**Kick-off: gantry truck loader for flatbeds**

Plants that ship palletised goods on flatbed trucks load them with lift trucks from both sides, and drivers wait up to an hour. Their automation teams want a gantry that straddles the parked truck and loads it from the sides without a driver. We expect to build 12 a year, each for one loading lane.

**Loads and trucks**
- Stacks of two laden pallets: 1,100 x 1,100 mm, up to 2.4 m high, up to 1,500 kg. Four-way block pallets with openings 78 mm high.
- Decks up to 17.5 m long and 2,550 mm wide, 1,100 to 1,400 mm above the floor.
- A full truck, up to 30 t, loaded within 20 minutes.
- Drivers park by eye. The deck may lie 150 mm off the lane's middle at any point, and a short one up to 2 degrees askew.

**The hall**
- The plant's conveyor hands stacks over at the lane's end in two lanes, 1,270 mm between centres, 1,335 mm above the floor.
- The lane is 10 m wide, with a wall along one side. Clear height is 7.5 m.
- People and lift trucks cross the lane when the machine is elsewhere. Nothing may stand above the floor beside the deck.
- The slab takes 70 kN at any one point of support in normal service.
- Supply: 400 V three-phase, 63 A. Indoors and dry.

**Safety**
- No stop may topple a stack, even at the lane's end with the controls failed.
- The machine must stop before it reaches a person in its way.
- One broken part in the lifting gear must not drop a stack.
- Fitters will work on top of the machine. Access must meet ISO 14122-3, including guardrails of 1,100 mm.

Please come back with a layout, drive sizing, and an honest list of what misses or still needs testing.

# The design

**How many stacks at once**

A 17.5 m deck holds 15 rows of two stacks. The rows lie 3.2 to 19.3 m from the pickup point, 11.3 m on average. At 750 mm/s that is about 17 s each way with starting and stopping. Reaching in and out takes 10 s at 330 mm/s, lifting and lowering 8 s at 200 mm/s, and I allow 8 s for settling: 60 s a cycle. One fork unit would need 30 cycles, or 30 minutes. Two units, one from each side, need 15. So the portal carries two, each rated for 1,500 kg.

Telescopic forks on fixed masts would put the load some 2.5 m from the mast, through a blade that must fit a 78 mm opening. I move the whole mast instead. The load centre then stays within 880 mm of the mast's axis, a moment of 1,500 x 9.81 x 0.88 = 12.9 kN m. Plain forged forks of 100 x 45 do: 750 x 9.81 x 0.6 m over 33,750 mm³ is 131 MPa at the heel.

To set a stack down, the mast's channels come within 115 mm of the deck's side, where nothing may stand above the floor, so the mast can't be carried from below. It hangs from a trolley. Its foot is 1,470 mm above the floor, 70 mm over the highest deck, and the inner frame drops below it to bring the forks down.

**Portal and track**

The gauge is 6,000 mm, with legs 2,500 mm apart along the track. Drawn back to their parking place, the fork tips stand 1,700 mm from the middle. A deck 150 mm off line comes to 1,425, which leaves 275 mm.

Each girder is two 120 x 350 x 10 tubes side by side. I estimate 3.75 t for a loaded fork unit with its trolley, so 18.4 kN on each girder. Two such loads 2.07 m inside the legs give 38 kN m: 26 MPa if both tubes share it, 52 MPa if the inner one takes it all. Diaphragms welded to both tubes make them share. The legs widen from 320 to 1,020 mm at the head, to stiffen the corner across the truck.

Rails that stand on the floor would be in everyone's way, so each lies in a grouted chase with its top flush. Only a groove 57.5 x 26 mm on each side of the rail stays open, for wheel flanges and guide rollers. The flags for the travel switches are bars of 70 x 40 mm, sunk flush beside the rails, since flags 30 mm proud would be a trip edge. Switches with a range of 20 mm read them from 12 mm above the floor; with a range of 8 mm they would have to skim it at 5. Four eccentric rollers on the right rail steer. The wheels have 7.5 mm of play each side, so the left ones can follow errors in the gauge.

I estimate 15 t moving, plus 3 t of load. With one loaded unit drawn back and the other in, one rail carries about 10.2 t, or 50 kN a wheel. Braking at 0.6 m/s², with the mass at 4 m height, adds 18 x 0.6 x 4 / (2 x 3) = 7 kN. Four wheels are enough; bogies aren't needed.

A trailing cable would lie on the floor that people cross. A conductor rail under a trough on the wall feeds the portal instead.

**The axes**

*Travel.* Two 5.5 kW gearmotors drive the rear wheels: 36 N m x 32 x 0.9 / 0.1575 m = 6.6 kN each. Accelerating 18 t at 0.5 m/s² takes 9 kN, and rolling about 2.

*Reach.* A 2 kW servo turns a cross shaft with a pinion at each girder, so the trolley can't rack. It gives 5 kN; 3.75 t at 0.5 m/s² takes 1.9 kN plus friction. The stroke is 1,900 mm, 200 past the pick, for trucks off line. Trolley wheels 900 mm inboard and 180 mm outboard of the mast keep the load inside the wheelbase, at about 9 kN a wheel.

*Skew.* Each mast turns 5 degrees either way on a slewing ring. Braking the portal at 0.6 m/s² twists it with 1,500 x 0.6 x 0.88 = 790 N m; the geared servo gives 1,800. Sixteen M16 hang the ring, and eight hold the mast to it. The load's moment puts 4 x 12.9 / (8 x 0.455) = 14.2 kN on the worst of the eight, 90 MPa; the hanging weight adds less than 5 kN.

*Lift.* Hydraulics would need a power pack and hoses past the reach and skew axes, so the lift is electric. A 7.5 kW servo through 150:1 turns a 70 mm shaft with two 20B chains. It gives 24 x 150 x 0.9 / 0.1015 m = 32 kN, against 19.2 kN for stack and carriage (about 460 kg, estimated). Each chain carries 9.6 kN and breaks at 95. If one breaks, the other holds everything, and a switch stops the lift. The carriage rests on each chain by a jack screw, set until both share the load. An endless chain can also pull the carriage down, and forks landing on a deck could then lift the trolley. The drive stops when its torque falls, and hold-down rollers under the girder rails catch the rest.

*Station.* Four chain strands bring the stacks against fixed stops, which square them. Slipping under 3 t takes 3,000 x 9.81 x 0.15 x 0.1015 m = 450 N m; the drive gives 800.

**Stopping without losing a stack**

A 2.4 m stack on forks 600 mm wide overall tips at about 300 / 1,200 = 0.25 g. Near each end a flag slows the portal, and a second flag stops it. If both fail, two hydraulic buffers meet it with 22 kN each. With the motors still pushing 13 kN, that is (44 - 13) / 18 = 1.7 m/s², or 0.18 g, over 165 mm of their 200 mm stroke. But the motors can peak at 24 kN. If the wheels grip, that makes 5.1 + 24 x 0.2 = 9.9 kJ, and at 22 kN each the buffers take only 44 x 0.2 = 8.8. Either the drives get a torque limit that still works when the controls fail, or the buffers a longer stroke. With the motors off and the brakes closed it is about 3.2 m/s², and the stack rocks. It doesn't go over: 0.75 m/s gives it 0.28 J/kg, and tipping its centre over the fork's edge takes 0.36. With the mass taken at 4 m height, the portal's overturning moment is then 18 x 3.2 x 4 = 230 kN m, against 265 kN m from the weight on a 3 m wheelbase.

Safety laser scanners at the four corners look 1.5 m ahead along the track; the portal stops in 0.6 m.

**Making twelve a year**

Twelve a year pays for no tooling. Nearly everything is S355 tube and bar, sawn, or plate, laser-cut, then welded and painted. Our saw takes 6 m, so girder tubes run 5,800 mm and are butted to short ends over the legs, where bolsters bridge the seams.

Welded carriages would have to be bored on a large machine. Instead, each bearing housing sits in a slot, is shifted until the axle is square, and is shimmed for end play. Travel wheels and their axles are turned from 42CrMo4. Pinions are hobbed and induction-hardened.

A slewing ring needs flat seats. The mast head is milled after its bars and cheeks are welded on. The hanger is too high for our mill, so its floor is milled alone and stays bolted to a thick fixture during welding.

Motors, bearings, racks, chains, forks, sensors and cabinet devices are bought. Trolley cables run in energy chains of 125 mm radius, 7.8 times the thickest cable, then loop past the slewing ring.

**Assembly and service**

Track first, then carriages and legs. The girders are closed around the trolleys on the ground, lifted on as one frame, bolted, and only then drilled for locating pins. Each mast is built complete and bolted up under its trolley. Side pads are set from inside the fork carriage, but changing an upper mast roller means taking the mast off its ring.

**Check against the brief**

- 1,500 kg stacks: not fully shown. Forks, chains and ring bolts are worked out above; mast, hanger and their welds still need sums for strength and fatigue; proof load to follow. The 45 mm blades fit the 78 mm openings.
- 17.5 m decks: met; the last row needs 19.3 m of 22 m travel.
- Deck heights: met, with 70 mm under the mast at 1,400.
- 20 minutes: about 15 calculated; to be timed.
- 150 mm off line: met, with 200. Only one unit at a time may pass the pick, since the stacks wait 170 mm apart.
- 2 degrees askew: met, with 5. But the two stacks of a row end up staggered by 52 mm a degree, unless they are set down one after the other with a short travel between.
- Handover: met; chains at 1,335.6 mm, lanes 1,270 apart.
- Hall: met; 8.76 m wide from fence feet to wall, 6.60 m high.
- Level floor: met on the tracks beside the deck, and at the lane's left edge. The truck may back 0.44 m farther, onto its stop, so the left fence ends 0.9 m short of the stop's face; one more bay, with the stop button on its post, would reach 0.4 m past it. Missed at the right edge, where the supply duct runs 1.8 m past the truck's tail; it moves with its cabinet, below.
- 70 kN on the slab: about 57, on estimated masses; to be weighed.
- Supply: met; all motors together, 33.5 kW, would draw 48 A at a power factor of 1, losses aside. In the cycle above they run in turn, at most the lifts' 15 kW with the conveyor's 2, and the breakers behind the isolator (50, 6 and 6 A) hold the total to 62 A.
- Toppling: to be tested. A stack may rock on the buffers, but by calculation it doesn't go over, unless the motors push at their peak: that stays open until torque limit or buffers are changed.
- Stopping for people: to be tested on the floor. Missed on the deck, where the corner scanners see no one: safety scanners under the girders must watch it, with fields worked out around the loaded stacks.
- Broken lift chain: met for the chains. Both hang on one shaft and one gearbox, so a broken shaft or gear is not covered: missed there. Each fork carriage needs a safety gear that grips the mast's channels when it falls; its catch has to be worked out, and tested with a full stack. The model below has none of the changes that this list and the weak spots ask for; all of them hold up its release.
- ISO 14122-3: missed at the ladder, whose single drop bar is 920 mm high and must become a gate of 1,100 mm with a knee rail. The ladder's stiles and cage end only some 900 and 885 mm above the walkway, and must reach 1,100 too. Its first rung is 670 mm above the floor; ISO 14122-4 allows no more than the rungs' pitch, here 280, so the ladder must be extended downward, and moved sideways to clear the carriage's front buffer and scanner, which are in the way. The guardrails have their 1,100 mm. Handrails stand 1,160 above the walkways, because the rails across the ends, welded between the posts, lie 60 lower. The crosswalk's stand 1,145 above its deck, so that their bent ends still keep 1,100 over it.

Other weak spots: the walkways are only 500 mm clear, and the racks beside them have no covers. ISO 14122-2 asks for 600 and accepts 500 only for occasional use, which the buyer has yet to confirm; otherwise the walkways must be widened. The racks need covers. Only the pinions have hoods, which reach down to 4 mm above the teeth. I rely on the ladder's drop bar, which stops the machine when lifted. But it can be reset from the floor: the new gate needs a key that the fitter carries up and without which nothing moves. The floor cabinet's doors open toward the track, about 210 mm from the passing guard, so the portal must be driven clear and locked off first. To end that trap, the cabinet must move some 4 m away from the truck, past the guard's last position; riser, ducts and the right tall fence then need a new layout.

design.py (build123d, millimetres) builds the pieces and their assembly, and ends with product, the parts list, where each made piece names the folder of its shop programs. Its other words: bodies: what moves as one, the first standing still; joins: how the copies of a body hold; joints: a tree, each at 0 in the pose drawn; stops: copies that meet at the end of a range; couples: gears, screws, belts and cables; cables: drawn only; order: each copy with the way it comes from, and how far; show: about six seconds of the product at work; stands: false if it is held, hung or bolted down; mounted: what a wall, door or bench holds; beside: lies by the product; carries: the load of its use; yearly: how many are made in a year; spec: the ratings, loads, sizes and flows of such a product; drives: what moves each axis; tools: tool points with their payload. Part 1 of 7:

FILE: design.py
"""Gantry side-loading truck loader: a portal on two rails, two hanging fork units, a pickup station.

x runs across the truck, y along the track (the truck stands at -y), z up from the bed of the track.
The rails are flush with the hall's floor, which lies RAIL_TOP above that bed; the heights of what stands on the floor count from the floor.
"""

from collections import namedtuple
from functools import cache
from math import acos, atan, cos, degrees, hypot, pi, radians, sin, tan

from build123d import *


# ---------------------------------------------------------------- stock

T2, T3, T5, T6, T8, T10, T13, T16, T19, T25 = 1.9, 3.04, 4.76, 6.35, 7.94, 9.53, 12.7, 15.88, 19.05, 25.4  # the shop's plates
Section = namedtuple("Section", "kind w h wall", defaults=(0,))
CLEAR = {3: 3.4, 4: 4.5, 5: 5.5, 6: 6.6, 8: 9, 10: 11, 12: 13.5, 16: 17.5, 20: 22}  # ISO 273 holes; a hole of a thread's own size is tapped
COARSE = {8: 10, 10: 12, 16: 18.5}  # ISO 273 coarse, where a piece is set or its holes lie far apart
PITCH = {3: 0.5, 4: 0.7, 5: 0.8, 6: 1, 8: 1.25, 10: 1.5, 12: 1.75, 16: 2, 18: 1, 20: 2.5}  # M18 x 1 is the sensors' thread
HEXAGON = {6: (10, 4, 5.2), 8: (13, 5.3, 6.8), 10: (16, 6.4, 8.4), 12: (18, 7.5, 10.8), 16: (24, 10, 14.8), 20: (30, 12.5, 18)}  # flats, head, nut
KEYS = {40: (12, 8, 5), 50: (14, 9, 5.5), 70: (20, 12, 7.5)}  # DIN 6885: width, height, depth in the shaft
PRESS, WHEEL_PRESS = 0.04, 0.09  # interference of bearing rings, seals and pins; of the travel wheels
SLIP = 0.05  # play of keyed hubs
LEAD_IN = 0.5  # chamfer on the ends of sawn shafts
SET_SCREW, WASHER = 8, 2.5
ANCHOR_WASHER, ANCHOR_TOP = 30, 22
EDGE_BREAK = 0.3  # on the cut edges that a hand meets
BACKLASH = 0.2  # taken off each tooth
TAP_DRILL = {3: 2.5, 4: 3.3, 5: 4.2, 6: 5, 8: 6.8, 10: 8.5, 12: 10.2, 16: 14, 18: 17, 20: 17.5}
DRILL_POINT = 0.3  # length of a drill's cone, in diameters
BUSH_D, BUSH_HOLE, BUSH_COLLAR = 60, 40, 12  # the rubber bushes that hold the shaft-mounted gearmotors against turning

# ---------------------------------------------------------------- the axes

GAUGE, LEG_BASE = 6000, 2500
TRAVEL = (-200, 22000)  # serves a 17.5 m deck
REACH, PICK_REACH, PARK_REACH = 1900, 1700, 50  # the stroke; forks home in a waiting stack; drawn back. One unit at a time goes past the pick, after a truck that stands aside
SKEW = 5
FORK_Z, FORK_LOW, FORK_HIGH = 1460, 600, 2400  # top of the blades: as drawn, lowest, highest
MAST_X = 3180
PAYLOAD = 1500  # kg on each pair of forks

# ---------------------------------------------------------------- track

SOLE, TRACK_RAIL = Section("rect", 260, 10), Section("rect", 60, 40)
TRACK_LENGTH, TRACK_LENGTHS, TRACK_END = 5600, 5, 3100
RAIL_TOP = SOLE.h + TRACK_RAIL.h
CHASE, CHASE_END, GROOVE = 320, 50, (175, 26)  # the floor's grouted chase: wide, and past the rail's ends; the groove for flanges and guide rollers: wide, deep
FLAG, FLAG_LENGTH, FLAG_X = Section("rect", 70, TRACK_RAIL.h), 200, 155  # on the right track: works the limit switch 100 before each buffer; from 150 mm/s the portal stops in 45
SLOW_ZONE, SLOW_FLAG_LENGTH = 900, 950  # on the left track: works the slow-down switch; from 750 mm/s the brakes need 580 at a grip of 0.15
SOLE_ANCHORS = [(x, TRACK_LENGTH / 2 + k * 775) for x in (-104, 104) for k in range(-3, 4)]  # one pair stands just before each end stop
END_STOP, DAMPER_LENGTH, DAMPER_STROKE, DAMPER_FLANGE, DAMPER_SQUARE = (200, 300), 560, 200, 16, 90
REFLECTOR = (180, 360)  # the position sensor's target

# ---------------------------------------------------------------- bottom carriages

WHEEL_D, WHEEL_FLANGE_D, WHEEL_WIDTH, WHEEL_PLAY = 315, 343, 100, 7.5  # the flanges clear the gauge's errors; the guide rollers steer
WHEEL_Y, AXLE_Z = 1500, RAIL_TOP + WHEEL_D / 2
BEAM, BEAM_LENGTH = Section("box", 250, 350, 12), 2300
BEAM_TOP, BOX_BOTTOM, BOX_END = 480, 90, 1800
CHEEK_START = BEAM_LENGTH / 2 + T19
WHEEL_SEAT, JOURNAL, COLLAR, DRIVE_END = 70, 60, 80, 50  # diameters of the axle
BEARING_IN, BEARING_D, BEARING_WIDTH = 96, 110, 34  # BS2-2212-2RS
BEARING_OUT = BEARING_IN + BEARING_WIDTH
SPIGOT, HOUSING_D, HOUSING_FLANGE, HOUSING_END, SEAL_D, SEAL_SHAFT, SEAL_WIDTH = 130, 230, 16, 150, 72, 55, 8
CHEEK_SLOT, HOUSING_SHIM = SPIGOT + 2, T2  # the slot and the bolts' play let each axle be set square by 6 mrad either way
HOUSING_BOLTS = [(a * 88, b * 35) for a in (-1, 1) for b in (-1, 1)]
GEARBOX_IN, GEARBOX_WIDTH, AXLE_END = 175, 200, 340
WHEEL_KEY, DRIVE_KEY, DRIVE_KEY_AT = 80, 110, 270
TORQUE_BOLTS, TORQUE_FACE = (-60, 60), 250
BUFFER_BOLTS = [(x, z) for x in (-85, 85) for z in (300, 365, 430)]
BUFFER_Z, BUFFER_DEPTH, BUFFER_SCREWS = 215, 80, (-55, 55)
BUFFER_TIP = BOX_END + 2 * T19 + BUFFER_DEPTH
Follower = namedtuple("Follower", "d width hole collar thread stud nut")
HOLD_DOWN = GUIDE = Follower(52, 24, 24, 18, 20, 40.4, 16)  # KRE52 and NUKRE52
FOLLOWER_PLAY, FOLLOWER_NECK = 0.3, 0.8  # the eccentric sets the play by 1 each way
GUIDE_X, GUIDE_Z, GUIDE_DEPTH = (TRACK_RAIL.w + GUIDE.d) / 2 + FOLLOWER_PLAY, RAIL_TOP + 4, 70

# ---------------------------------------------------------------- legs

COLUMN, COLUMN_LENGTH = Section("box", 320, 350, 10), 2700
LEG_HEAD, TAPER, TAPER_SIDE = 1020, 1350, Section("rect", 10, 330)
TAPER_ANGLE = degrees(atan((LEG_HEAD - COLUMN.w) / 2 / TAPER))
FOOT, HEAD_FLANGE = (440, 520), (1100, 500)
FOOT_BOLTS = [(x, y) for x in (-150, 0, 150) for y in (-220, 220)]
HEAD_BOLTS = [(x, y) for x in (-390, -130, 130, 390) for y in (-215, 215)]
HEAD_RIBS = (-260, 0, 260)
LOCATOR, LOCATOR_LENGTH = 25, 50  # two spring pins locate each bolted flange; at the leg heads they are drilled for and driven last
FOOT_PINS, HEAD_PINS, TIE_PINS = [(-190, 0), (190, 0)], [(-480, -215), (480, 215)], [(-130, 0), (130, 0)]
FOOT_Z = BEAM_TOP + T25
COLUMN_Z = FOOT_Z + T25
KNEE_Z = COLUMN_Z + COLUMN_LENGTH
TAPER_Z = KNEE_Z + T13
HEAD_Z = TAPER_Z + TAPER
LEG_MOUNTS = [(x, z) for x in (-50, 50) for z in (1300, 2400)]  # for the ladder and the drive cabinet
INNER_GUARD_BOLTS, OUTER_GUARD_BOLTS = (1250, 2130, 3030), (900, 1640, 2090)

# ---------------------------------------------------------------- top frame

GIRDER, GIRDER_WIDTH, GIRDER_HALF = Section("box", 120, 350, 10), 350, 3770
GIRDER_SPLICE = 2900  # the tubes span from leg to leg in one length, and are butted to their ends over the bolsters
BOLSTER, BOLSTER_FROM, BOLSTER_LENGTH = Section("box", 350, 100, 8), 1720, 1830
PEDESTAL_Z = HEAD_Z + 2 * T25
GIRDER_Z = PEDESTAL_Z + 2 * BOLSTER.h
GIRDER_MID, GIRDER_TOP = GIRDER_Z + GIRDER.h / 2, GIRDER_Z + GIRDER.h
GIRDER_IN, GIRDER_OUT = (LEG_BASE - GIRDER_WIDTH) / 2, (LEG_BASE + GIRDER_WIDTH) / 2
BATTENS, BATTEN, TIE_SEAT = (-900, 900), (220, 300), (700, 250)  # the seat: wide at the girder, long under the tie
DIAPHRAGMS = (600, 1800, 3000)
TIE, TIES, TIE_FLANGE = Section("box", 200, 300, 8), (-3615, 0, 3615), (320, 330)
TIE_BOLTS = [(x, z) for x in (-130, 130) for z in (-110, 110)]
TIE_HALF, TIE_TOP = GIRDER_IN - 2 * T25, GIRDER_MID + TIE.h / 2
REACH_RAIL, REACH_RAIL_Y, REACH_RAIL_X = Section("rect", 140, 30), 1025, (120, 3550)
REACH_TOP = GIRDER_TOP + REACH_RAIL.h
LEDGE = Section("rect", 20, 30)
RACK_MODULE, RACK_TEETH, RACK_SIZE, RACK_Y, PINION_TEETH = 4, 159, 40, 1105, 25
RACK_PITCH = pi * RACK_MODULE
RACK_LENGTH = RACK_TEETH * RACK_PITCH
RACK_SCREW_Z = 14
TRAY, TRAY_FROM, TRAY_LENGTH = Section("channel", 106, 80, 3), 520, 2700  # 3.5 clear on each side of the energy chain
TRAY_Y = TRAY.w / 2 - GIRDER_IN
TIE_TRAY, TIE_TRAY_LENGTH, TIE_TRAY_Z = Section("channel", 100, 40, 3), 1100, GIRDER_Z + 40
CABLE_STRAP, STRAP_LEVELS = (190, 50, 95), (3330, 3650, 3970)  # wide, band, deep

# ---------------------------------------------------------------- walkways, ladder, guards

TUBE, PLUG_DEPTH = Section("box", 40, 40, 3), 12
BRACKETS = (170, 1030, 1890, 2750, 3620)
DECK_IN, DECK_OUT, DECK_PLATES = 1170, 1800, 3
DECK_TOP, DRAIN_X, DRAIN_Y, DRAIN_D = GIRDER_TOP + T5, -300, 1280, 24  # the drains take cables too
EDGE_BAR, TOE_BOARD = Section("rect", 6, 60), Section("rect", 4, 130)
BAY, POST_HEIGHT, KNEE_RAILS = 625, 1120, (355, 665)  # the end rails' tops lie 20 below the posts', at 1100
POST_IN, POST_OUT = 1230, 1780
POST_GAP = POST_OUT - POST_IN - TUBE.w
CROSSWALK_X, CROSSWALK_RISE = (-6 * BAY, -6 * BAY + POST_GAP + TUBE.w), 300
CROSSWALK_RAILING, CROSSWALK_BAYS, BOW_BEND = 1130, 6, 140  # its top rails are bent down at both ends
GATE_POST, GATE_Z, GATE_LENGTH, GATE_TAIL, GATE_PLAY, GATE_OPEN, GATE_STOP_X = POST_HEIGHT, 900, 780, 60, 0.5, 80, 4  # the drop bar across the ladder's gap
LADDER_X, LADDER_WIDTH, STILE, STILE_Z, STILE_LENGTH = -2870, 400, Section("rect", 10, 60), 620, 5480
RUNG, RUNG_Z, RUNG_PITCH, RUNGS = Section("round", 25, 25), 720, 280, 17
HOOP, HOOP_R, HOOP_SIDE, HOOP_BEND, HOOPS = Section("rect", 6, 50), 300, 260, 30, (2560, 3330, 4100, 4870, 6060)
STRAP, LADDER_BAR = Section("rect", 5, 40), Section("rect", 8, 70)
STRIP = Section("rect", 8, 60)
GUARD_TIP, GUARD_POST, GUARD_BEND, GUARD_RAILS = 1860, 2220, 220, (1130, 1770, 2500, 3150)
GUARD_ROOT = (GAUGE - COLUMN.w) / 2 - STRIP.w
CAGE_X, CAGE_RAILS = 3630, (780, 1490, 2200)
CAGE_ROOT = (GAUGE + COLUMN.w) / 2 + STRIP.w
GUARD_MESH, WIDE_MESH = (23, 103, 3), (70, 70, 4)  # pitch across, pitch up, wire; near what moves the slots are 20 wide, to ISO 13857

# ---------------------------------------------------------------- trolley (x from the mast's axis)

HANGER_HALF, TROLLEY_Y, TROLLEY_TOP = 280, 1000, 5440
TROLLEY_INNER = TROLLEY_Y - T25
TROLLEY_WHEELS, TROLLEY_WHEEL_D, FLANGE_PLAY = (-900, 180), 160, 1.5
TROLLEY_AXLE_Z = REACH_TOP + TROLLEY_WHEEL_D / 2
HOLD_DOWN_Z = GIRDER_TOP - HOLD_DOWN.d / 2 - FOLLOWER_PLAY
PIN_SEAT = 50
TROLLEY_BEARING, TROLLEY_BEARING_AT = (40, 80, 30.2), 35  # 3208-2RS, from the side plate
CROSS_TUBE, CROSS_TUBE_Z = Section("box", 100, 100, 5), 5350
CROSS_SHAFT, CROSS_SHAFT_X = Section("round", 40, 40), -1080
CROSS_SHAFT_Z = REACH_TOP + RACK_SIZE - RACK_MODULE + RACK_MODULE * PINION_TEETH / 2
CROSS_SHAFT_HALF = RACK_Y + RACK_SIZE + 3
RACK_END = MAST_X + CROSS_SHAFT_X + 4.5 * RACK_PITCH
PINION_HUB, SHORT_KEY, REDUCER_WIDTH = 25, 50, 130
PINION_HOOD, PINION_HOOD_NOTCH, PINION_HOOD_SCREWS = (150, 160, 155), 62, (-40, 40)  # wide, high, deep; the notch clears the rack and its screws
PINION_HOOD_TOP = REACH_TOP + 4 + PINION_HOOD[1]
SMALL_SQUARE, LARGE_SQUARE = 102, 152  # bolt squares of UCF208 and UCF214
REACH_BUFFER, REACH_BUFFER_Y, REACH_BUFFER_Z = 100, 800, 5230
STRIKER, STRIKER_Y, BUFFER_STAGGER = (120, 210), 400, 20  # the middle tie's buffers stand back to back, under the cross tubes
STRIKER_X = T25 / 2 + REACH_BUFFER + REACH - MAST_X
TROLLEY_IN, SIDE_FOOT = STRIKER_X - CROSS_TUBE.w, HOLD_DOWN_Z - 45
HANGER_FLOOR, HANGER_BELLY, HANGER_EYE_Z, HANGER_EYE = 4680, 430, 4780, 90

# ---------------------------------------------------------------- slewing ring

RING_MODULE, RING_TEETH, SKEW_TEETH, RING_HEIGHT, RING_STEP = 5, 104, 18, 46, 10
RING_BORE, RING_RACE, RING_INNER_BOLTS, RING_OUTER_BOLTS = 300, 400, 345, 455
RING_INNER_COUNT = 16  # the bolts that hang the mast from the hanger's floor
RING_SEAT, RING_SPIGOT, RING_LAND = 3, 500, 5  # each ring stands in a milled recess, which centres it; the teeth begin above the outer ring's spigot
RING_TOP = HANGER_FLOOR - T25 + RING_SEAT
RING_FOOT = RING_TOP - RING_HEIGHT - RING_STEP
MAST_TOP = RING_FOOT + RING_SEAT
FLOOR_SEAT, HEAD_SEAT = (270, RING_RACE), (RING_RACE - 4, RING_SPIGOT + 0.1)  # inner and outer diameters
CLAMP_HOLE, CLAMP_HOLES = 6.6, [(x, y) for x in (-225, 225) for y in (-310, 310)]  # hold each seat's plate down while it is milled
SKEW_Y, SKEW_SHAFT, SKEW_SQUARE, SKEW_PILOT = RING_MODULE * (RING_TEETH + SKEW_TEETH) / 2, 40, 116, 110
SKEW_PIN, SKEW_PIN_Y = Section("round", 40, 40), 330

# ---------------------------------------------------------------- mast and fork carriage (x from the mast's axis)

CHANNEL, MAST_HALF, MAST_Z, CHANNEL_LENGTH = Section("channel", 180, 66, 15), 350, 1520, 2790
MAST_TIE, MAST_TIES, MAST_BACK, FOOT_BACK = Section("box", 80, 120, 12), (1910, 2830, 3940), 340, 285  # the lowest tie stands closer to the channels
EAR_HEIGHT, EAR_UNDERCUT = 220, 70
MAST_STRAP = (110, 50, 70)
BOX_BOLTS, BOX_RISE = [(-50, 0), (50, 0)], 28  # the junction box on the middle tie
BRACE, BRACE_X, BRACE_RISE, BRACE_FEET = Section("box", 40, 80, 3), 162, 955, (MAST_TIES[0] - 115, MAST_TIES[1] + 25)  # two diagonals stiffen the mast along the track
CHAIN_PITCH, CHAIN_HEIGHT, CHAIN_WIDTH, CHAIN_INNER, CHAIN_ROLLER, SPROCKET_TEETH = 31.75, 26, 36, 19.6, 19.05, 20  # ISO 606 20B-1
TAB_HEIGHT, TAB_HOLE, TAB_LENGTH, TAB_OUT, CHAIN_PLATE = 19.8, 8.4, 58, 45, 3.5  # its K2 attachments: two holes a pitch apart, a pitch from the middle
SPROCKET_R = CHAIN_PITCH / 2 / sin(pi / SPROCKET_TEETH)
CHAIN_Y, LIFT_Z, LIFT_SPAN = 185, 4400, 85 * CHAIN_PITCH
RETURN_Z, RETURN_AXLE, RETURN_Y, IDLER_WIDTH = LIFT_Z - LIFT_SPAN, 40, 90, 44
LIFT_SHAFT, LIFT_SHAFT_HALF, LIFT_GEARBOX_WIDTH, LIFT_KEY, SPROCKET_KEY = Section("round", 70, 70), 445, 220, 160, 125
LIFT_SLEEVE, LIFT_HUB_D, LIFT_SHAFT_HOLE = 100, 110, 86  # diameters: the gearbox's hollow shaft, the sprockets' hubs, the hole that passes the shaft with its keys
HEAD_BAR, HEAD_BAR_X = Section("rect", 20, 120), 170
LIFT_LUG = [(x, z) for x in (-80, 80) for z in (-45, 45)]
RETURN_BOLTS, RETURN_PLATE, LET_OFF, TAKE_UP = [(y, z) for y in (-50, 50) for z in (-85, 85)], (230, 285), 10, 35  # the idlers move so far up, and down
RETURN_RISE = (TAKE_UP - LET_OFF) / 2  # the middle of slots, plate and pad, above that of the bolts
LIFT_CASE, LIFT_CASE_FOOT, LIFT_SERVO, LIFT_SERVO_X = (280, 270, 300), -350, (180, 280), 10  # the gear case under the shaft: deep, high, wide; its motor: square, long
ROLLER_D, ROLLER_BORE, ROLLER_WIDTH, ROLLERS = CHANNEL.w - 2 * CHANNEL.wall - 0.5, 60, 40, (2500, 3250)
UPRIGHT_Y, ROLLER_AT, PAD_D, PAD_DEPTH, PAD_DISC, PAD_SCREW = 250, 12, 32, 14, 4, 80
PIN_END, PAD_END = 57, MAST_HALF - CHANNEL.wall - UPRIGHT_Y - T25 - 0.3
STOP_BLOCK = Section("rect", 140, 45)
STOP_HEIGHT, STOP_SCREWS = 40, (-40, 40)
LOW_STOP = ROLLERS[0] + FORK_LOW - FORK_Z - ROLLER_D / 2
HIGH_STOP = ROLLERS[1] + FORK_HIGH - FORK_Z + ROLLER_D / 2
MAST_SWITCH_X, MAST_SWITCHES = 24, (LOW_STOP + ROLLER_D / 2 + 14, HIGH_STOP - ROLLER_D / 2 - 14)  # each sees a roller pin's rim over the last 30
FORK_LENGTH, FORK_WIDTH, FORK_THICK, FORK_Y = 1150, 100, 45, 250
FORK_BAR, FORK_BAR_LENGTH, BAR_LIP, BAR_BACK = Section("rect", 40, 87), 1100, Section("rect", 16, 13), -195
BAR_FACE = BAR_BACK - FORK_BAR.w
BAR_LOW = FORK_Z - FORK_THICK + 76  # ISO 2328 class 2A: 76 above the forks' underside, 407 high, lips of 16 x 13
BAR_HIGH = BAR_LOW + 407
BAR_Z = (BAR_LOW + BAR_LIP.h + FORK_BAR.h / 2, BAR_HIGH - BAR_LIP.h - FORK_BAR.h / 2)
BACKREST_BOLT, BACKREST_TOP = 505, 2950
FRAME_BEAM, ANCHOR_BEAM_Z, TOP_BEAM_Z = Section("rect", 25, 150), 2925, 3270
CARRIER, CARRIER_Z, CARRIER_FACE = (100, 200), LIFT_Z - 47.5 * CHAIN_PITCH, -SPROCKET_R - TAB_HEIGHT  # the plate that each chain is screwed to
CARRIER_LINKS = [2 * k * CHAIN_PITCH for k in (-1, 0, 1)]  # three outer links in a row
CARRIER_SCREWS = [(a * CHAIN_PITCH, z + b * CHAIN_PITCH / 2) for z in CARRIER_LINKS for a in (-1, 1) for b in (-1, 1)]
CARRIER_BOLTS, CARRIER_X, ANCHOR_FACE = (ANCHOR_BEAM_Z - 35, ANCHOR_BEAM_Z + 35), CARRIER_FACE - T19 / 2, CARRIER_FACE - T19
CHAIN_SWITCH_Y, CHAIN_SWITCH_Z = CHAIN_Y + (CHAIN_INNER + CHAIN_WIDTH) / 4, CARRIER_Z + 11.5 * CHAIN_PITCH  # each faces the edges of its chain's outer row of plates, where two overlap at a pin
CHAIN_SWITCH_GAP = 2.5  # from those edges
CHAIN_SWITCH_OUT = -SPROCKET_R - CHAIN_HEIGHT / 2 - CHAIN_SWITCH_GAP - ANCHOR_FACE  # from the top beam

# ---------------------------------------------------------------- pickup station, truck stop and fence

STATION, STATION_HALF, STATION_Y, STATION_TOP, STATION_SILL = Section("box", 100, 100, 5), 1700, (-560, 1640), 1250, 140
STRANDS, HEAD_Y, STRAND_SPAN, SIDE_PLATE_X = (-1050, -150, 150, 1050), -340, 55 * CHAIN_PITCH, 1140
TAIL_Y = HEAD_Y + STRAND_SPAN
STRAND_RAIL, TAIL_TAKE_UP, JACK_OUT, CONVEYOR_KEY = Section("rect", 16, 60), 15, 25, 100
STRAND_RAIL_Z = STATION_TOP + T3
STRAND_TOP = STRAND_RAIL_Z + STRAND_RAIL.h + (CHAIN_ROLLER + CHAIN_HEIGHT) / 2
STRAND_Z = STRAND_TOP - SPROCKET_R - CHAIN_HEIGHT / 2
STRAND_BED = (HEAD_Y + 150, TAIL_Y - 150)
HOOD, HOOD_LEG, HOOD_GAP, HOOD_POST, HOOD_POST_LENGTH, HOOD_INSET = 340, 68, 27, Section("rect", 20, 20), 70, 80  # the covers over both shafts
PALLET_STOP_X, PALLET_STOP_TOP = 490, 1410  # a stop meets each corner block
STATION_SHAFT_ENDS, COVER_WIDTH, COVER_INSET = (-1194, 1296), 385, 5
COVER_SCREWS = (-900, 0, 900)  # along each side rail; the gearmotor comes out through the right cover
PALLET, LOAD_HEIGHT, STACK_X = (1100, 1100, 144), 1050, 635
STOP_Y, STOP_POSTS, STOP_POST, STOP_TOP, STOP_PAD = -2000, (-1050, 0, 1050), Section("box", 350, 120, 10), 1580, (350, 900, 60)
STOP_PAD_BOLTS = [(x, z) for x in (-110, 110) for z in (-300, 300)]
STOP_ANCHORS = [(x, y) for x in (-130, 130) for y in (-35, 480)]
STOP_LOW_RAIL, TAIL_SENSORS = 350, (1070, 1260)  # heights; the lower sensors meet the tail of a low deck
WING, WING_Z, WING_SENSOR = (400, 300), 850, (290, 40)  # the brackets beside the outer posts: out and down

TRAILER_DECK, TRAILER_TAIL, TRAILER_AXLES = (2800, 7400, 1150), -2500, (2940, 3950, 4960)  # wide, long, high
TYRE, TYRE_X = (920, 280), 760  # diameter and width; inner face of a twin pair

FENCE_X, FENCE_END, FENCE_BAY, FENCE_BAYS, FENCE_HEIGHT = -4100, 2730, 1250, 3, 1950
FENCE_POST, FENCE_RAIL, FENCE_RAILS = Section("box", 80, 80, 3), Section("box", 30, 30, 2), (150, 1910)
TALL_FENCE, TALL_RAILS, TALL_BAY, RETURN_BAY = 3000, (150, 1555, 2960), 860, 370
TALL_RUNS = {-1: (FENCE_X, FENCE_END + 170, 3), 1: (4200, 1300, 6)}  # x, first post, bays: behind the station, and along the right wall

# ---------------------------------------------------------------- supply and electrics

TROUGH, TROUGH_X, TROUGH_Z, TROUGH_END, TROUGH_LENGTH, TROUGH_LENGTHS = Section("channel", 230, 80, 4), 4015, 5700, 700, 4200, 6
CONDUCTOR_X, CONDUCTOR, TROUGH_HANGERS, TROUGH_ARMS, WALL_X = 3935, (56, 70), (700, 2100, 3500), (1500, 3300), 4550
TOW_ARM, TOW_Y, TOW_Z = Section("box", 120, 60, 4), -600, 4950
COLLECTOR_Z = TROUGH_Z - CONDUCTOR[1] - 90
CABINET, CABINET_Z, BACKPLATE_AT = (600, 1300, 300), 1850, 25  # behind the right rear leg
BACKPLATE_SCREWS = [(x, y) for x in (-250, 250) for y in (-600, 600)]
DOOR_BAR, DOOR_GAP, LOCK_INSET, LOCK_Y, LOCK_LIP, CAM = Section("rect", 8, 30), 4, 60, 300, 6, (45, 19, 3)  # every door's rim; its two locks, and the lip behind which each cam turns
HINGE, HINGE_KNUCKLE, HINGE_Y, HINGE_SCREWS, HINGE_SCREW_OUT = (4, 60, 25), 10, 520, (-18, 18), 16  # a leaf: thick, high, wide
VENT_Y, DOOR_EARTH = 480, (-220, 400)
VENT, SIDE_VENT = (255, 215, 225), (204, 170, 180)  # outside, bore, square of screws
GLANDS, LANE_PITCH = [(-200, 1, 18), (-130, -1, 9), (130, -1, 8), (200, -1, 14), (130, 1, 10)], 22  # x; roof or floor; the cable that it grips
RESISTOR_SIZE, RESISTOR_X = (90, 250, 220), 240  # the braking resistor stands on the cabinet's roof, in the open air
BOARD, BOARD_HOLES = (100, 70, 1.6), [(x, y) for x in (-45, 45) for y in (-30, 30)]
TERMINALS, TERMINAL_Y = (-30, 0, 30), 28  # a row along each long edge of the board
JUNCTION_BOX, LID_SCREWS = (180, 130, 70), [(x, y) for x in (-82, 82) for y in (-57, 57)]
ARM_Y, ARM_Z, PHOTOCELL_Y, SWITCH_CLEAR, SWITCH_PLUG, SWITCH_PAD = 60 - BOX_END, 130, 200, 19, 24, (50, 28)
SHELF, SENSOR_ARM, STOP_BUTTON_Z, PLUG_BOX_Y, PLUG_BOX_Z = 120, 240, 1400, STATION_Y[1] - 10, 650
FIELD_BOX, FIELD_PORTS = (200, 60, 45), [(x, y) for x in (-60, -20, 20, 60) for y in (-13, 13)]
FIELD_BOX_X, FIELD_BOX_Y = 320, 760  # behind the truck stop; on the carriages
DRAG, DRAG_INSIDE, DRAG_R, DRAG_SCREW, DRAG_THREAD, DRAG_END = (93, 35), (77, 25), 125, 42.5, 9, 50  # the trolleys' energy chains bend at 7.8 diameters of their thickest cable
DRAG_BEND, DRAG_FIXED, DRAG_MOVING = -115, -REACH / 2 - 50, -110  # the bend from the mast's axis; both ends from the bend
DRAG_TOW = DRAG_BEND + DRAG_MOVING + DRAG_END / 2
CHAIN_TOP = SIDE_FOOT - T25 - DRAG[1] / 2
CHAIN_LOW = CHAIN_TOP - 2 * DRAG_R
TRAY_Z = CHAIN_LOW - DRAG[1] / 2 - TRAY.wall
REACH_FLAG, REACH_FLAG_LENGTH, REACH_TRIP, REACH_SWITCH_Z = Section("rect", 25, 30), 100, 20, 5150
REACH_SWITCH_Y = GIRDER_IN - REACH_FLAG.w - 5

# ---------------------------------------------------------------- floor cabinet (x and y from its middle), its riser and the floor ducts

FLOOR_CABINET, FLOOR_CABINET_AT = (500, 2 * CABINET[0] + DOOR_GAP, 1700), (4180, -1250)  # deep, wide, high; its two doors face the track
PLINTH, PLINTH_FOOT, PLINTH_FEET, PLINTH_ANCHOR = (460, 1180, 200), Section("rect", 100, SOLE.h), (-330, 330), 130
PLINTH_BOLTS = [(x, y) for x in (-190, 190) for y in (-450, 450)]
CABINET_POST, MULLION, PANEL_RAIL, PANEL_RECESS = Section("box", 40, 40, 4), Section("rect", LOCK_LIP, 80), Section("rect", 10, 40), 9
FLOOR_DOOR, CANOPY, CANOPY_X = FLOOR_CABINET[2] - 10, (560, 120), -20  # the doors' height; the vented roof: deep, high
SIDE_VENT_Z, ISOLATOR_Z, ISOLATOR, ISOLATOR_KNOB, ISOLATOR_SQUARE = 555, 1500, (90, 90, 100), 48, 68  # the isolator is on the far side
LINE_PLATE, LINE_SCREWS = (500, 1240), [(x, y) for x in (-220, 220) for y in (-590, 590)]
FEEDER_HOLE, FEEDER_IN, STATION_LEADS = 32, (0, -200), [(0, 425), (40, 450), (80, 475)]  # cable entries in its floor
SUPPLY_BOX, SUPPLY_BOX_AT, SUPPLY_LEAD = (240, 160, 230), (-15, -510), (75, -510)
CONDUIT, CONDUIT_THREAD, CONDUIT_SOCKET, RISER_PIPE = (90, 290), 63, 40, Section("tube", 60, 60, 3)
FLOOR_DUCT, DUCT_LUG, DUCT_LUG_LENGTH = Section("box", 100, 50, 3), Section("rect", 60, SOLE.h), 70
DUCT_CORNERS = [(4000, -800), (3870, -800), (3870, 3250), (1830, 3250), (1830, 1850)]  # in the hall: from the plinth, round the track's end, to the station
FEEDER_DUCT = 2500  # from the plinth toward the hall's supply

S355, C45, CRMO, SHEET = "structural steel S355", "steel C45", "alloy steel 42CrMo4", "steel DC01"
YELLOW, BLACK, GREY, PALE, SLATE = "#e3a91c paint", "#1d1f21 paint", "#9aa29f paint", "#c9ccd2 paint", "#45494c paint"
MOTOR_BLUE, LEMON, CONCRETE, ZINC, STEEL = "#55687a paint", "#e6c83c paint", "#d2cdc6 concrete", "zinc steel", "steel"
X, Y, Z = Vector(1, 0, 0), Vector(0, 1, 0), Vector(0, 0, 1)
SIDES = (-1, 1)
BASE = (Align.CENTER, Align.CENTER, Align.MIN)

# ================================================================ the parts list

PIECES, MAKERS = {}, {}


def listed(function, name=None, **entry):
    """Enters a piece in the parts list; make_leg_column becomes "Leg column"."""
    function = cache(function)
    function.piece = name or function.__name__[5:].replace("_", " ").capitalize()
    PIECES[function.piece], MAKERS[function.piece] = entry, function
    return function


def made(finish=YELLOW, material=S355):
    return lambda function: listed(function, folder=function.__name__[5:], material=material, finish=finish)


def bought(description, finish=STEEL, material="steel", **more):
    return lambda function: listed(function, bought=description, finish=finish, material=material, **more)


def thread(d, start, end, male=False, pitch=None):
    return {"male": male, "d": d, "pitch": pitch or PITCH[d], "from": list(start), "to": list(end)}


# ================================================================ shapes that many pieces share


def at(x, y, z, axis=Z, across=None):
    """A place: the piece's z along axis, its x along across. On a level axis its y points up unless across says otherwise."""
    if across is None:
        across = X if abs(axis.Z) > 0.999 else Z.cross(axis)
    return Location(Plane((x, y, z), x_dir=across, z_dir=axis))


def standing(x, y, z, run):
    """The place of an upright plate: its x along run, its y up."""
    return at(x, y, z, run.cross(Z), run)


def hanging(x, y, z, run):
    """The same, upside down."""
    return at(x, y, z, Z.cross(run), run)


def square(side):
    return [(a * side / 2, b * side / 2) for a in SIDES for b in SIDES]


def bolt_circle(d, count=8):
    return [(d / 2 * cos(2 * pi * (k + 0.5) / count), d / 2 * sin(2 * pi * (k + 0.5) / count)) for k in range(count)]


def rectangle(w, h, x=0, y=0):
    return [(x - w / 2, y - h / 2), (x + w / 2, y - h / 2), (x + w / 2, y + h / 2), (x - w / 2, y + h / 2)]


def mirrored(half):
    """An outline from its right half, listed from the bottom up."""
    return [*half, *[(-x, y) for x, y in reversed(half)]]


def holes(points, d):
    return [(x, y, d) for x, y in points]


def plate(outline, t, round_holes=(), windows=(), corner=0, slots=()):
    """A flat piece about its middle plane. round_holes: (x, y, d); windows: (x, y, w, h, corner radius); slots: (x, y, w, h), upright, with round ends."""
    with BuildPart() as part:
        with BuildSketch(Plane.XY.offset(-t / 2)) as sketch:
            Polygon(*outline, align=None)
            if corner:
                fillet(sketch.vertices(), corner)
            for x, y, d in round_holes:
                with Locations((x, y)):
                    Circle(d / 2, mode=Mode.SUBTRACT)
            for x, y, w, h, r in windows:
                with Locations((x, y)):
                    RectangleRounded(w, h, r, mode=Mode.SUBTRACT)
            for x, y, w, h in slots:
                with Locations((x, y)):
                    SlotOverall(h, w, rotation=90, mode=Mode.SUBTRACT)
        extrude(amount=t, dir=Z)
    return part.part


def dressed(blank):
    """A plate with the edges of its outline and windows broken on both faces."""
    with BuildPart() as part:
        add(blank)
        faces = part.faces().sort_by(Axis.Z)
        chamfer([edge for face in (faces[0], faces[-1]) for wire in face.wires() if len(wire.edges()) > 1 for edge in wire.edges()], EDGE_BREAK)
    return part.part


def rib(base, height, t, nose=15):
    """A gusset with its right angle at the origin."""
    return plate([(0, 0), (base, 0), (base, nose), (nose, height), (0, height)], t)


def blind_depth(d, depth):
    """To the point of the drill under a blind thread."""
    return depth + 2 * PITCH[d] + DRILL_POINT * TAP_DRILL[d]


def with_blind_threads(blank, mouths, way, d, depth):
    r, core = d / 2, TAP_DRILL[d] / 2
    with BuildPart() as hole:
        with BuildSketch(Plane.XZ):
            Polygon((0, 0), (r, 0), (r, depth), (core, depth), (core, depth + 2 * PITCH[d]), (0, blind_depth(d, depth)), align=None)
        revolve(axis=Axis.Z)
    with BuildPart() as part:
        add(blank)
        with Locations(*[at(*mouth, way) for mouth in mouths]):
            add(hole.part, mode=Mode.SUBTRACT)
    return part.part


def with_ring_seat(blank, seat, side):
    """Sinks a slewing ring's seat (inner and outer diameter) into the upper (1) or lower (-1) face of a plate."""
    with BuildPart() as part:
        add(blank)
        with BuildSketch(Plane.XY.offset(side * T25 / 2)):
            Circle(seat[1] / 2)
            Circle(seat[0] / 2, mode=Mode.SUBTRACT)
        extrude(amount=-side * RING_SEAT, mode=Mode.SUBTRACT)
    return part.part


def section_sketch(section):
    kind, w, h, wall = section
    with BuildSketch() as sketch:
        if kind == "round":
            Circle(w / 2)
        elif kind == "tube":
            Circle(w / 2)
            Circle(w / 2 - wall, mode=Mode.SUBTRACT)
        elif kind == "box":
            RectangleRounded(w, h, 2 * wall)
            RectangleRounded(w - 2 * wall, h - 2 * wall, wall, mode=Mode.SUBTRACT)
        elif kind == "channel":
            Rectangle(w, h, align=(Align.CENTER, Align.MIN))
            with Locations((0, wall)):
                Rectangle(w - 2 * wall, h, align=(Align.CENTER, Align.MIN), mode=Mode.SUBTRACT)
        else:
            Rectangle(w, h)
    return sketch.sketch


def sawn(section, length, drilled=(), mitres=(0, 0)):
    """A length of stock along z from 0. drilled: (mouth, direction, d, depth); mitres: degrees at the start and the end."""
    spare = section.w * any(mitres)
    with BuildPart() as part:
        extrude(section_sketch(section).moved(Pos(0, 0, -spare)), length + 2 * spare, dir=Z)
        if spare:
            for z, mitre, keep in zip((0, length), mitres, (Keep.TOP, Keep.BOTTOM)):
                split(bisect_by=Plane((0, 0, z), z_dir=(-sin(radians(mitre)), 0, cos(radians(mitre)))), keep=keep)
        for mouth, direction, d, depth in drilled:
            with Locations(at(*mouth, direction)):
                Cylinder(d / 2, depth, align=BASE, mode=Mode.SUBTRACT)
    return part.part


def contour(steps, inside=False, edge=1):
    """(r, z) along turned steps (d, from, to), with every outer edge chamfered."""
    way, points = -1 if inside else 1, []
    for k, (d, start, end) in enumerate(steps):
        r = d / 2
        proud = [not 0 <= n < len(steps) or way * (d - steps[n][0]) > 4 * edge for n in (k - 1, k + 1)]
        points += [(r - way * edge, start), (r, start + edge)] if proud[0] else [(r, start)]
        points += [(r, end - edge), (r - way * edge, end)] if proud[1] else [(r, end)]
    return points


def turned(steps, bores=(), grooves=(), edge=1):
    """A piece of revolution about z. steps, bores: (d, from, to); grooves: (small d, large d, from, to)."""
    inner = contour(bores, True, edge) if bores else [(0, steps[0][1]), (0, steps[-1][2])]
    with BuildPart() as part:
        with BuildSketch(Plane.XZ):
            Polygon(*contour(steps, edge=edge), *reversed(inner), align=None)
            for small, large, start, end in grooves:
                with Locations((small / 2, start)):
                    Rectangle((large - small) / 2, end - start, align=Align.MIN, mode=Mode.SUBTRACT)
        revolve(axis=Axis.Z)
    return part.part


def bright_shaft(section, length):
    return turned([(section.w, 0, length)], edge=LEAD_IN)


def keyway_top(d):
    width, height, depth = KEYS[round(d)]
    return round(d) / 2 - depth + height + 0.3


def with_key_seats(shaft, seats):
    """Sinks round-ended key seats (shaft d, middle, length) into the +x side of a shaft."""
    with BuildPart() as part:
        add(shaft)
        for d, middle, length in seats:
            width, height, depth = KEYS[d]
            with BuildSketch(Plane((d / 2 - depth, 0, middle), x_dir=Z, z_dir=X)):
                SlotOverall(length, width)
            extrude(amount=height, mode=Mode.SUBTRACT)
    return part.part


def with_keyway(hub, d, screw_at=None):
    """Runs a keyway through a hub on its +x side, and taps a set screw's hole from -x."""
    with BuildPart() as part:
        add(hub)
        Box(keyway_top(d), KEYS[d][0], 1000, align=(Align.MIN, Align.CENTER, Align.CENTER), mode=Mode.SUBTRACT)
        if screw_at is not None:
            with Locations(at(0, 0, screw_at, -X)):
                Cylinder(SET_SCREW / 2, d + 10, align=BASE, mode=Mode.SUBTRACT)
    return part.part


def hub_thread(d, outside, z):
    return thread(SET_SCREW, (-outside / 2, 0, z), (-d / 2, 0, z))


def polar(r, angle):
    return r * cos(angle), r * sin(angle)


def gear_sketch(module, teeth):
    """Involute teeth of 20 degrees, the first on +x."""
    r, pressure = module * teeth / 2, radians(20)
    base, tip, root = r * cos(pressure), r + module, r - 1.25 * module
    involute = lambda angle: tan(angle) - angle
    half = lambda q: (pi * module / 2 - BACKLASH) / (2 * r) + involute(pressure) - involute(acos(min(base / q, 1)))
    foot = root + 0.55 * module  # where the root's fillet, as a hob leaves it, meets the flank
    low = max(base, foot)
    radii = (low, low + (tip - low) / 6, low + (tip - low) / 3, low + (tip - low) * 2 / 3, tip)
    fillet_ = [(foot, half(low)), (root + 0.17 * module, half(low) + 0.115 * module / root), (root, half(low) + 0.38 * module / root)]
    step, edges = 2 * pi / teeth, []
    arc = lambda *points: edges.append(Edge.make_three_point_arc(*points))
    for middle in (k * step for k in range(teeth)):
        for side in SIDES:
            flank = [polar(q, middle + side * half(q)) for q in radii]
            arc(*flank[:3])
            arc(*flank[2:])
            arc(*[polar(q, middle + side * turn) for q, turn in fillet_])
            if low > foot:
                edges.append(Edge.make_line(polar(foot, middle + side * half(low)), flank[0]))
        arc(*[polar(tip, middle + turn) for turn in (-half(tip), 0, half(tip))])
        arc(*[polar(root, middle + turn) for turn in (fillet_[2][1], step / 2, step - fillet_[2][1])])
    return Face(Wire(edges))


def pinion(module, teeth, steps, bores, screw_at):
    """A keyed pinion from its turned blank."""
    with BuildPart() as part:
        add(turned(steps, bores, edge=0.5))
        extrude(gear_sketch(module, teeth), 200, both=True, mode=Mode.INTERSECT)
    return with_keyway(part.part, round(bores[0][0]), screw_at)


def folded(t, base, width, leg, legs=SIDES, drilled=()):
    """Sheet with its base (outside size) on z = 0 along x, and a leg folded up at each end in legs. The inner radius is 1.5 t."""
    ends = [side * (base / 2 - t / 2 * (side in legs)) for side in SIDES]
    path = [(ends[0], leg)] * (-1 in legs) + [(x, t / 2) for x in ends] + [(ends[1], leg)] * (1 in legs)
    with BuildPart() as part:
        with BuildLine(Plane.XZ) as line:
            FilletPolyline(*path, radius=2 * t)
        with BuildSketch(Plane(line.line @ 0, x_dir=Y, z_dir=line.line % 0)):
            Rectangle(width, t)
        sweep(path=line.line)
        for mouth, direction, d in drilled:
            with Locations(at(*mouth, direction)):
                Cylinder(d / 2, t, align=BASE, mode=Mode.SUBTRACT)
    return part.part


def ring(bore, outside, start, end, edge=1):
    return turned([(outside, start, end)], [(bore, start, end)], edge=edge)


def race(size, outer, start=0):
    """The inner or outer half of a sealed bearing (bore, outside, width); the rolling parts aren't drawn."""
    bore, outside, width = size
    middle = bore + 0.45 * (outside - bore)
    return ring(middle + 0.1, outside, start, start + width) if outer else ring(bore, middle, start, start + width)


# ================================================================ standard fasteners

# Set screws, plain nuts, and screws and studs in tapped holes go in with medium-strength thread locker


def standard(name, norm, function):
    return listed(function, name, bought=norm, finish=ZINC)


def hexagon(d, height):
    """A hexagon on z = 0, chamfered on both faces."""
    flats = HEXAGON[d][0]
    with BuildPart() as part:
        with BuildSketch():
            RegularPolygon(flats / 2, 6, major_radius=False)
        extrude(amount=height)
        add(turned([(flats * 1.16, 0, height)], edge=flats * 0.08), mode=Mode.INTERSECT)
    return part.part


@cache
def bolt(d, length):
    def make_bolt():
        with BuildPart() as part:
            add(hexagon(d, HEXAGON[d][1]))
            Cylinder(d / 2, length, align=(Align.CENTER, Align.CENTER, Align.MAX))
        return part.part

    return standard(f"Bolt M{d}x{length}", f"ISO4017 M{d}x{length}", make_bolt)


@cache
def nut(d):
    def make_nut():
        with BuildPart() as part:
            add(hexagon(d, HEXAGON[d][2]))
            Hole(d / 2)
        return part.part

    return standard(f"Nut M{d}", f"ISO4032 M{d}", make_nut)


@bought("ISO7040 M12", ZINC)
def make_lock_nut():
    with BuildPart() as part:
        add(hexagon(12, HEXAGON[12][2]))
        with Locations((0, 0, HEXAGON[12][2])):
            Cone(8.5, 7.2, 3.6, align=BASE)
        Hole(6)
    return part.part


@bought("ISO7089 M12", ZINC)
def make_washer():
    with BuildPart() as part:
        Cylinder(12, WASHER, align=BASE)
        Hole(6.5)
    return part.part


@cache
def screw(d, length):
    def make_screw():
        head, key = {3: (5.5, 2.5), 4: (7, 3), 5: (8.5, 4), 6: (10, 5), 8: (13, 6), 10: (16, 8), 12: (18, 10)}[d]
        with BuildPart() as part:
            Cylinder(head / 2, d, align=BASE)
            Cylinder(d / 2, length, align=(Align.CENTER, Align.CENTER, Align.MAX))
            with BuildSketch(Plane.XY.offset(d)):
                RegularPolygon(key / 2, 6, major_radius=False)
            extrude(amount=-0.55 * d, mode=Mode.SUBTRACT)
        return part.part

    return standard(f"Screw M{d}x{length}", f"ISO4762 M{d}x{length}", make_screw)


@cache
def set_screw(d, length):
    def make_set_screw():
        with BuildPart() as part:
            add(turned([(d, -length, 0)], edge=0.6))
            with BuildSketch():
                RegularPolygon(d / 4, 6, major_radius=False)
            extrude(amount=-0.6 * d, mode=Mode.SUBTRACT)
        return part.part

    return standard(f"Set screw M{d}x{length}", f"ISO4026 M{d}x{length}", make_set_screw)


@cache
def key(d, length):
    """The parallel key for a shaft of diameter d, lying in its seat on the +x side."""
    width, height, depth = KEYS[d]

    def make_key():
        with BuildPart() as part:
            with BuildSketch(Plane((d / 2 - depth, 0, 0), x_dir=Z, z_dir=X)):
                SlotOverall(length - 0.2, width - 0.02)
            extrude(amount=height)
        return part.part

    return listed(make_key, f"Key {width}x{height}x{length}", bought=f"parallel key DIN 6885 A {width} x {height} x {length}", finish=STEEL, material="steel")


def circlip(bore, outside, t, gap):
    with BuildPart() as part:
        with BuildSketch():
            Circle(outside / 2)
            Circle(bore / 2, mode=Mode.SUBTRACT)
            Rectangle(outside, gap, align=(Align.MIN, Align.CENTER), mode=Mode.SUBTRACT)
        extrude(amount=t)
    return part.part


@bought("slotted spring pin ISO 8752 25 x 50", "blackened steel", "spring steel")
def make_locating_pin():  # about its middle
    with BuildPart() as part:
        add(ring(LOCATOR - 10, LOCATOR + PRESS, -LOCATOR_LENGTH / 2, LOCATOR_LENGTH / 2, edge=1.5))
        Box(LOCATOR, 2, LOCATOR_LENGTH, align=(Align.MIN, Align.CENTER, Align.CENTER), mode=Mode.SUBTRACT)
    return part.part


def grommet(hole, t, bore):
    """A rubber grommet about the middle of its plate."""
    return turned([(hole + 3, -t / 2 - 3, t / 2 + 3)], [(bore, -t / 2 - 3, t / 2 + 3)], [(hole, hole + 5, -t / 2, t / 2)])


@bought("rubber collar bush 60 x 40 x 25, bonded to a steel sleeve and washer, for M16", "black rubber", "rubber NR", grams=160)
def make_torque_bush():  # from the plate's face; two meet in each hole, sleeve to sleeve
    return turned([(BUSH_HOLE, -T25 / 2, 0), (BUSH_D, 0, BUSH_COLLAR)], [(16.5, -T25 / 2, BUSH_COLLAR)])


def tube_plug(section):
    """A plastic plug for a square tube that ends on z = 0."""
    bore = section.w - 2 * section.wall + PRESS
    with BuildPart() as part:
        with BuildSketch():
            RectangleRounded(section.w, section.w, 2 * section.wall)
        extrude(amount=4)
        chamfer(part.edges().group_by(Axis.Z)[-1], 2)
        with BuildSketch():
            RectangleRounded(bore, bore, section.wall + PRESS / 2)
            Rectangle(bore - 5, bore - 5, mode=Mode.SUBTRACT)
        extrude(amount=-PLUG_DEPTH)
    return part.part


@bought("concrete anchor M16 with nut and washer; the part in the concrete isn't drawn", ZINC)
def make_anchor_bolt():
    with BuildPart() as part:
        add(turned([(16, -SOLE.h, 0), (ANCHOR_WASHER, 0, 3), (16, 3, ANCHOR_TOP)], edge=0.5))
        add(hexagon(16, HEXAGON[16][2]).moved(Pos(0, 0, 3)))
    return part.part


# ================================================================ track


@made(GREY)
def make_sole_strip():
    return sawn(SOLE, TRACK_LENGTH, [((x, SOLE.h / 2, z), -Y, CLEAR[16], SOLE.h) for x, z in SOLE_ANCHORS])


@made(STEEL)
def make_track_rail():
    return sawn(TRACK_RAIL, TRACK_LENGTH)


@made()
def make_end_stop():  # straddles the rail
    slot, half, high = TRACK_RAIL.w / 2 + 0.5, END_STOP[0] / 2, END_STOP[1]
    outline = [(slot, 0), (half, 0), (half, high), (-half, high), (-half, 0), (-slot, 0), (-slot, TRACK_RAIL.h), (slot, TRACK_RAIL.h)]
    return plate(outline, T25, [(x, BUFFER_Z - SOLE.h + z, 12) for x, z in square(DAMPER_SQUARE)])


# Two stop the laden portal from 750 mm/s, still driven, with 22 kN each: 0.18 g, where a stack tips on the forks at 0.25 g
@bought("hydraulic crane buffer, stroke 200, 5 kJ, with rear flange", SLATE, grams=16000)
def make_hydraulic_buffer():  # at rest, as one piece
    head = DAMPER_LENGTH - 25
    with BuildPart() as part:
        with BuildSketch():
            RectangleRounded(120, 120, 12)
            with Locations(*square(DAMPER_SQUARE)):
                Circle(CLEAR[12] / 2, mode=Mode.SUBTRACT)
        extrude(amount=DAMPER_FLANGE)
        add(turned([(90, 0, head - DAMPER_STROKE), (50, head - DAMPER_STROKE, head), (70, head, DAMPER_LENGTH)], edge=2))
    return part.part


@made()
def make_limit_flag():
    return sawn(FLAG, FLAG_LENGTH)


@made()
def make_slow_flag():
    return sawn(FLAG, SLOW_FLAG_LENGTH)


@made(PALE)
def make_reflector_plate():  # its reflective foil isn't drawn
    return plate(rectangle(*REFLECTOR), T6)

@made()
def make_end_stop_rib():
    return rib(220, 250, T25, 30)


END_FACES = {e: e * (BUFFER_TIP + DAMPER_LENGTH) - TRAVEL[e < 0] for e in SIDES}
TRACK_FLAGS = {-1: (make_slow_flag, SLOW_FLAG_LENGTH, SLOW_ZONE), 1: (make_limit_flag, FLAG_LENGTH, FLAG_LENGTH / 2)}  # piece, length, how far ahead it begins
TRACK_ANCHORS = [(x, TRACK_END - k * TRACK_LENGTH - z) for k in range(TRACK_LENGTHS) for x, z in SOLE_ANCHORS]


def flag_start(s, e):
    return -s * FLAG_X, ARM_Y - TRAVEL[e < 0] - e * TRACK_FLAGS[s][2]


def track_grout(s):
    """Fills a track's chase up to the floor, over sole and anchors, and leaves a groove on each side of the rail."""
    long = TRACK_LENGTHS * TRACK_LENGTH
    with BuildPart() as part:
        for e in SIDES:  # the chase is wider at the flags
            x, y = flag_start(s, e)
            with Locations((x, y + e * TRACK_FLAGS[s][1] / 2)):
                Box(FLAG.w + 40, TRACK_FLAGS[s][1] + 40, RAIL_TOP, align=BASE)
        with Locations((0, TRACK_END - long / 2)):
            Box(CHASE, long + 2 * CHASE_END, RAIL_TOP, align=BASE)
            Box(SOLE.w, long, SOLE.h, align=BASE, mode=Mode.SUBTRACT)
            Box(TRACK_RAIL.w, long, RAIL_TOP, align=BASE, mode=Mode.SUBTRACT)
            with Locations((0, 0, RAIL_TOP - GROOVE[1])):
                Box(GROOVE[0], long, GROOVE[1], align=BASE, mode=Mode.SUBTRACT)
        with BuildSketch(Plane.XY.offset(SOLE.h)):
            with Locations(*TRACK_ANCHORS):
                Circle(ANCHOR_WASHER / 2 + 0.5)
        extrude(amount=ANCHOR_TOP, mode=Mode.SUBTRACT)
        with BuildSketch(Plane.XY.offset(SOLE.h)):
            for e in SIDES:
                with Locations((0, END_FACES[e] + e * T25 / 2)):
                    Rectangle(END_STOP[0], T25)
                with Locations(flag_start(s, e)):
                    Rectangle(FLAG.w, TRACK_FLAGS[s][1], align=(Align.CENTER, Align.MIN if e > 0 else Align.MAX))
        extrude(amount=TRACK_RAIL.h, mode=Mode.SUBTRACT)
    return part.part


@bought("non-shrink rail grout, poured round the left track", CONCRETE, "concrete", grams=530000)
def make_left_grout():
    return track_grout(-1)


@bought("non-shrink rail grout, poured round the right track", CONCRETE, "concrete", grams=530000)
def make_right_grout():
    return track_grout(1)


# ================================================================ bottom carriages

BOX_HEIGHT = BEAM_TOP - BOX_BOTTOM


@made()
def make_carriage_beam():
    return sawn(BEAM, BEAM_LENGTH)


@made()
def make_wheel_box_wall():
    return plate(rectangle(BEAM.w, BOX_HEIGHT, y=BOX_BOTTOM + BOX_HEIGHT / 2), T19)


@made()
def make_wheel_box_end():
    return plate(rectangle(BEAM.w, BOX_HEIGHT, y=BOX_BOTTOM + BOX_HEIGHT / 2), T19, holes(BUFFER_BOLTS, 16))


@made()
def make_wheel_box_cheek():  # about the axle; the wheel set drops out of its slot, and the housing bears on the crown
    outline = rectangle(BOX_END - CHEEK_START, BOX_HEIGHT, (BOX_END + CHEEK_START) / 2 - WHEEL_Y, BOX_BOTTOM + BOX_HEIGHT / 2 - AXLE_Z)
    return plate(outline, T19, holes(HOUSING_BOLTS, 16), slots=[(0, (SPIGOT - BOX_HEIGHT) / 2, CHEEK_SLOT, BOX_HEIGHT)])


@made(ZINC, SHEET)
def make_housing_shim():  # made up to the welded box's width, so that the bearings keep their end play; the stack is drawn as one
    return plate(rectangle(HOUSING_D, 160, y=-20), HOUSING_SHIM, holes(HOUSING_BOLTS, CLEAR[16]), corner=10, slots=[(0, (BOX_HEIGHT - CHEEK_SLOT) / 2, CHEEK_SLOT, BOX_HEIGHT)])


@made()
def make_wheel_box_top():  # about the leg's middle; narrow at its end, where the motor stands
    wide, long, end = FOOT[0] / 2, FOOT[1] / 2 + 10, BOX_END + T19 - LEG_BASE / 2
    return dressed(plate(mirrored([(wide, -long), (wide, long), (BEAM.w / 2, long), (BEAM.w / 2, end)]), T25, [*holes(FOOT_BOLTS, 20), *holes(FOOT_PINS, LOCATOR)]))


@made()
def make_wheel_box_rib():
    out = (FOOT[0] - BEAM.w) / 2 - 5
    return plate([(0, 0), (0, -370), (out - 30, -370), (out, -330), (out, 0)], T19)


@made()
def make_torque_lug():
    middle = GEARBOX_IN + GEARBOX_WIDTH / 2 - BEAM.w / 2
    outline = [(0, -110), (middle + 60, -110), (middle + 60, 110), (0, 200)]
    return plate(outline, T25, [(middle, z, BUSH_HOLE) for z in TORQUE_BOLTS])


@made()
def make_buffer_plate():  # the guide plate under it lands on the rail if a wheel fails
    foot = GUIDE_Z + T19
    outline = mirrored([(105, foot), (BEAM.w / 2, foot + 60), (BEAM.w / 2, BEAM_TOP - 15)])
    return plate(outline, T19, [*holes(BUFFER_BOLTS, CLEAR[16]), *[(x, BUFFER_Z, 12) for x in BUFFER_SCREWS]], corner=8)


@made()
def make_guide_plate():
    return plate(rectangle(210, GUIDE_DEPTH + T19, y=(GUIDE_DEPTH - T19) / 2), T19, [(s * GUIDE_X, GUIDE_DEPTH / 2, GUIDE.hole) for s in SIDES], corner=8)


@bought("rubber block buffer 170 x 70 x 80 on a steel back", "black rubber", "rubber")
def make_travel_buffer():
    with BuildPart() as part:
        with BuildSketch():
            RectangleRounded(170, 70, 10)
        extrude(amount=BUFFER_DEPTH, taper=3)
        with Locations(*[(x, 0, BUFFER_DEPTH) for x in BUFFER_SCREWS]):
            CounterBoreHole(CLEAR[12] / 2, 14, BUFFER_DEPTH - 12)
    return part.part


WHEEL_STEPS = [(WHEEL_FLANGE_D, -WHEEL_WIDTH / 2, WHEEL_WIDTH / 2)]
WHEEL_BORES = [(WHEEL_SEAT, -WHEEL_WIDTH / 2, WHEEL_WIDTH / 2)]
WHEEL_TREAD = [(WHEEL_D, WHEEL_FLANGE_D, -TRACK_RAIL.w / 2 - WHEEL_PLAY, TRACK_RAIL.w / 2 + WHEEL_PLAY)]


@made(STEEL, CRMO)
def make_travel_wheel():
    return with_keyway(turned(WHEEL_STEPS, WHEEL_BORES, WHEEL_TREAD), WHEEL_SEAT)


IDLE_AXLE_STEPS = [
    (JOURNAL + PRESS / 2, -BEARING_OUT, -BEARING_IN),
    (WHEEL_SEAT - 4, -BEARING_IN, -WHEEL_WIDTH / 2),
    (WHEEL_SEAT + WHEEL_PRESS, -WHEEL_WIDTH / 2, WHEEL_WIDTH / 2),
    (COLLAR, WHEEL_WIDTH / 2, BEARING_IN),
    (JOURNAL + PRESS / 2, BEARING_IN, BEARING_OUT),
]
DRIVE_AXLE_STEPS = [*IDLE_AXLE_STEPS, (SEAL_SHAFT, BEARING_OUT, HOUSING_END + 2), (DRIVE_END, HOUSING_END + 2, AXLE_END)]
IDLE_AXLE_KEYS = [(WHEEL_SEAT, 0, WHEEL_KEY)]
DRIVE_AXLE_KEYS = [*IDLE_AXLE_KEYS, (DRIVE_END, DRIVE_KEY_AT, DRIVE_KEY)]


@made(STEEL, CRMO)
def make_idle_axle():
    return with_key_seats(turned(IDLE_AXLE_STEPS), IDLE_AXLE_KEYS)


@made(STEEL, CRMO)
def make_drive_axle():
    return with_key_seats(turned(DRIVE_AXLE_STEPS), DRIVE_AXLE_KEYS)


SLEEVE_STEPS = [(COLLAR, -BEARING_IN, -WHEEL_WIDTH / 2)]
SLEEVE_BORES = [(WHEEL_SEAT - 3.7, -BEARING_IN, -WHEEL_WIDTH / 2)]
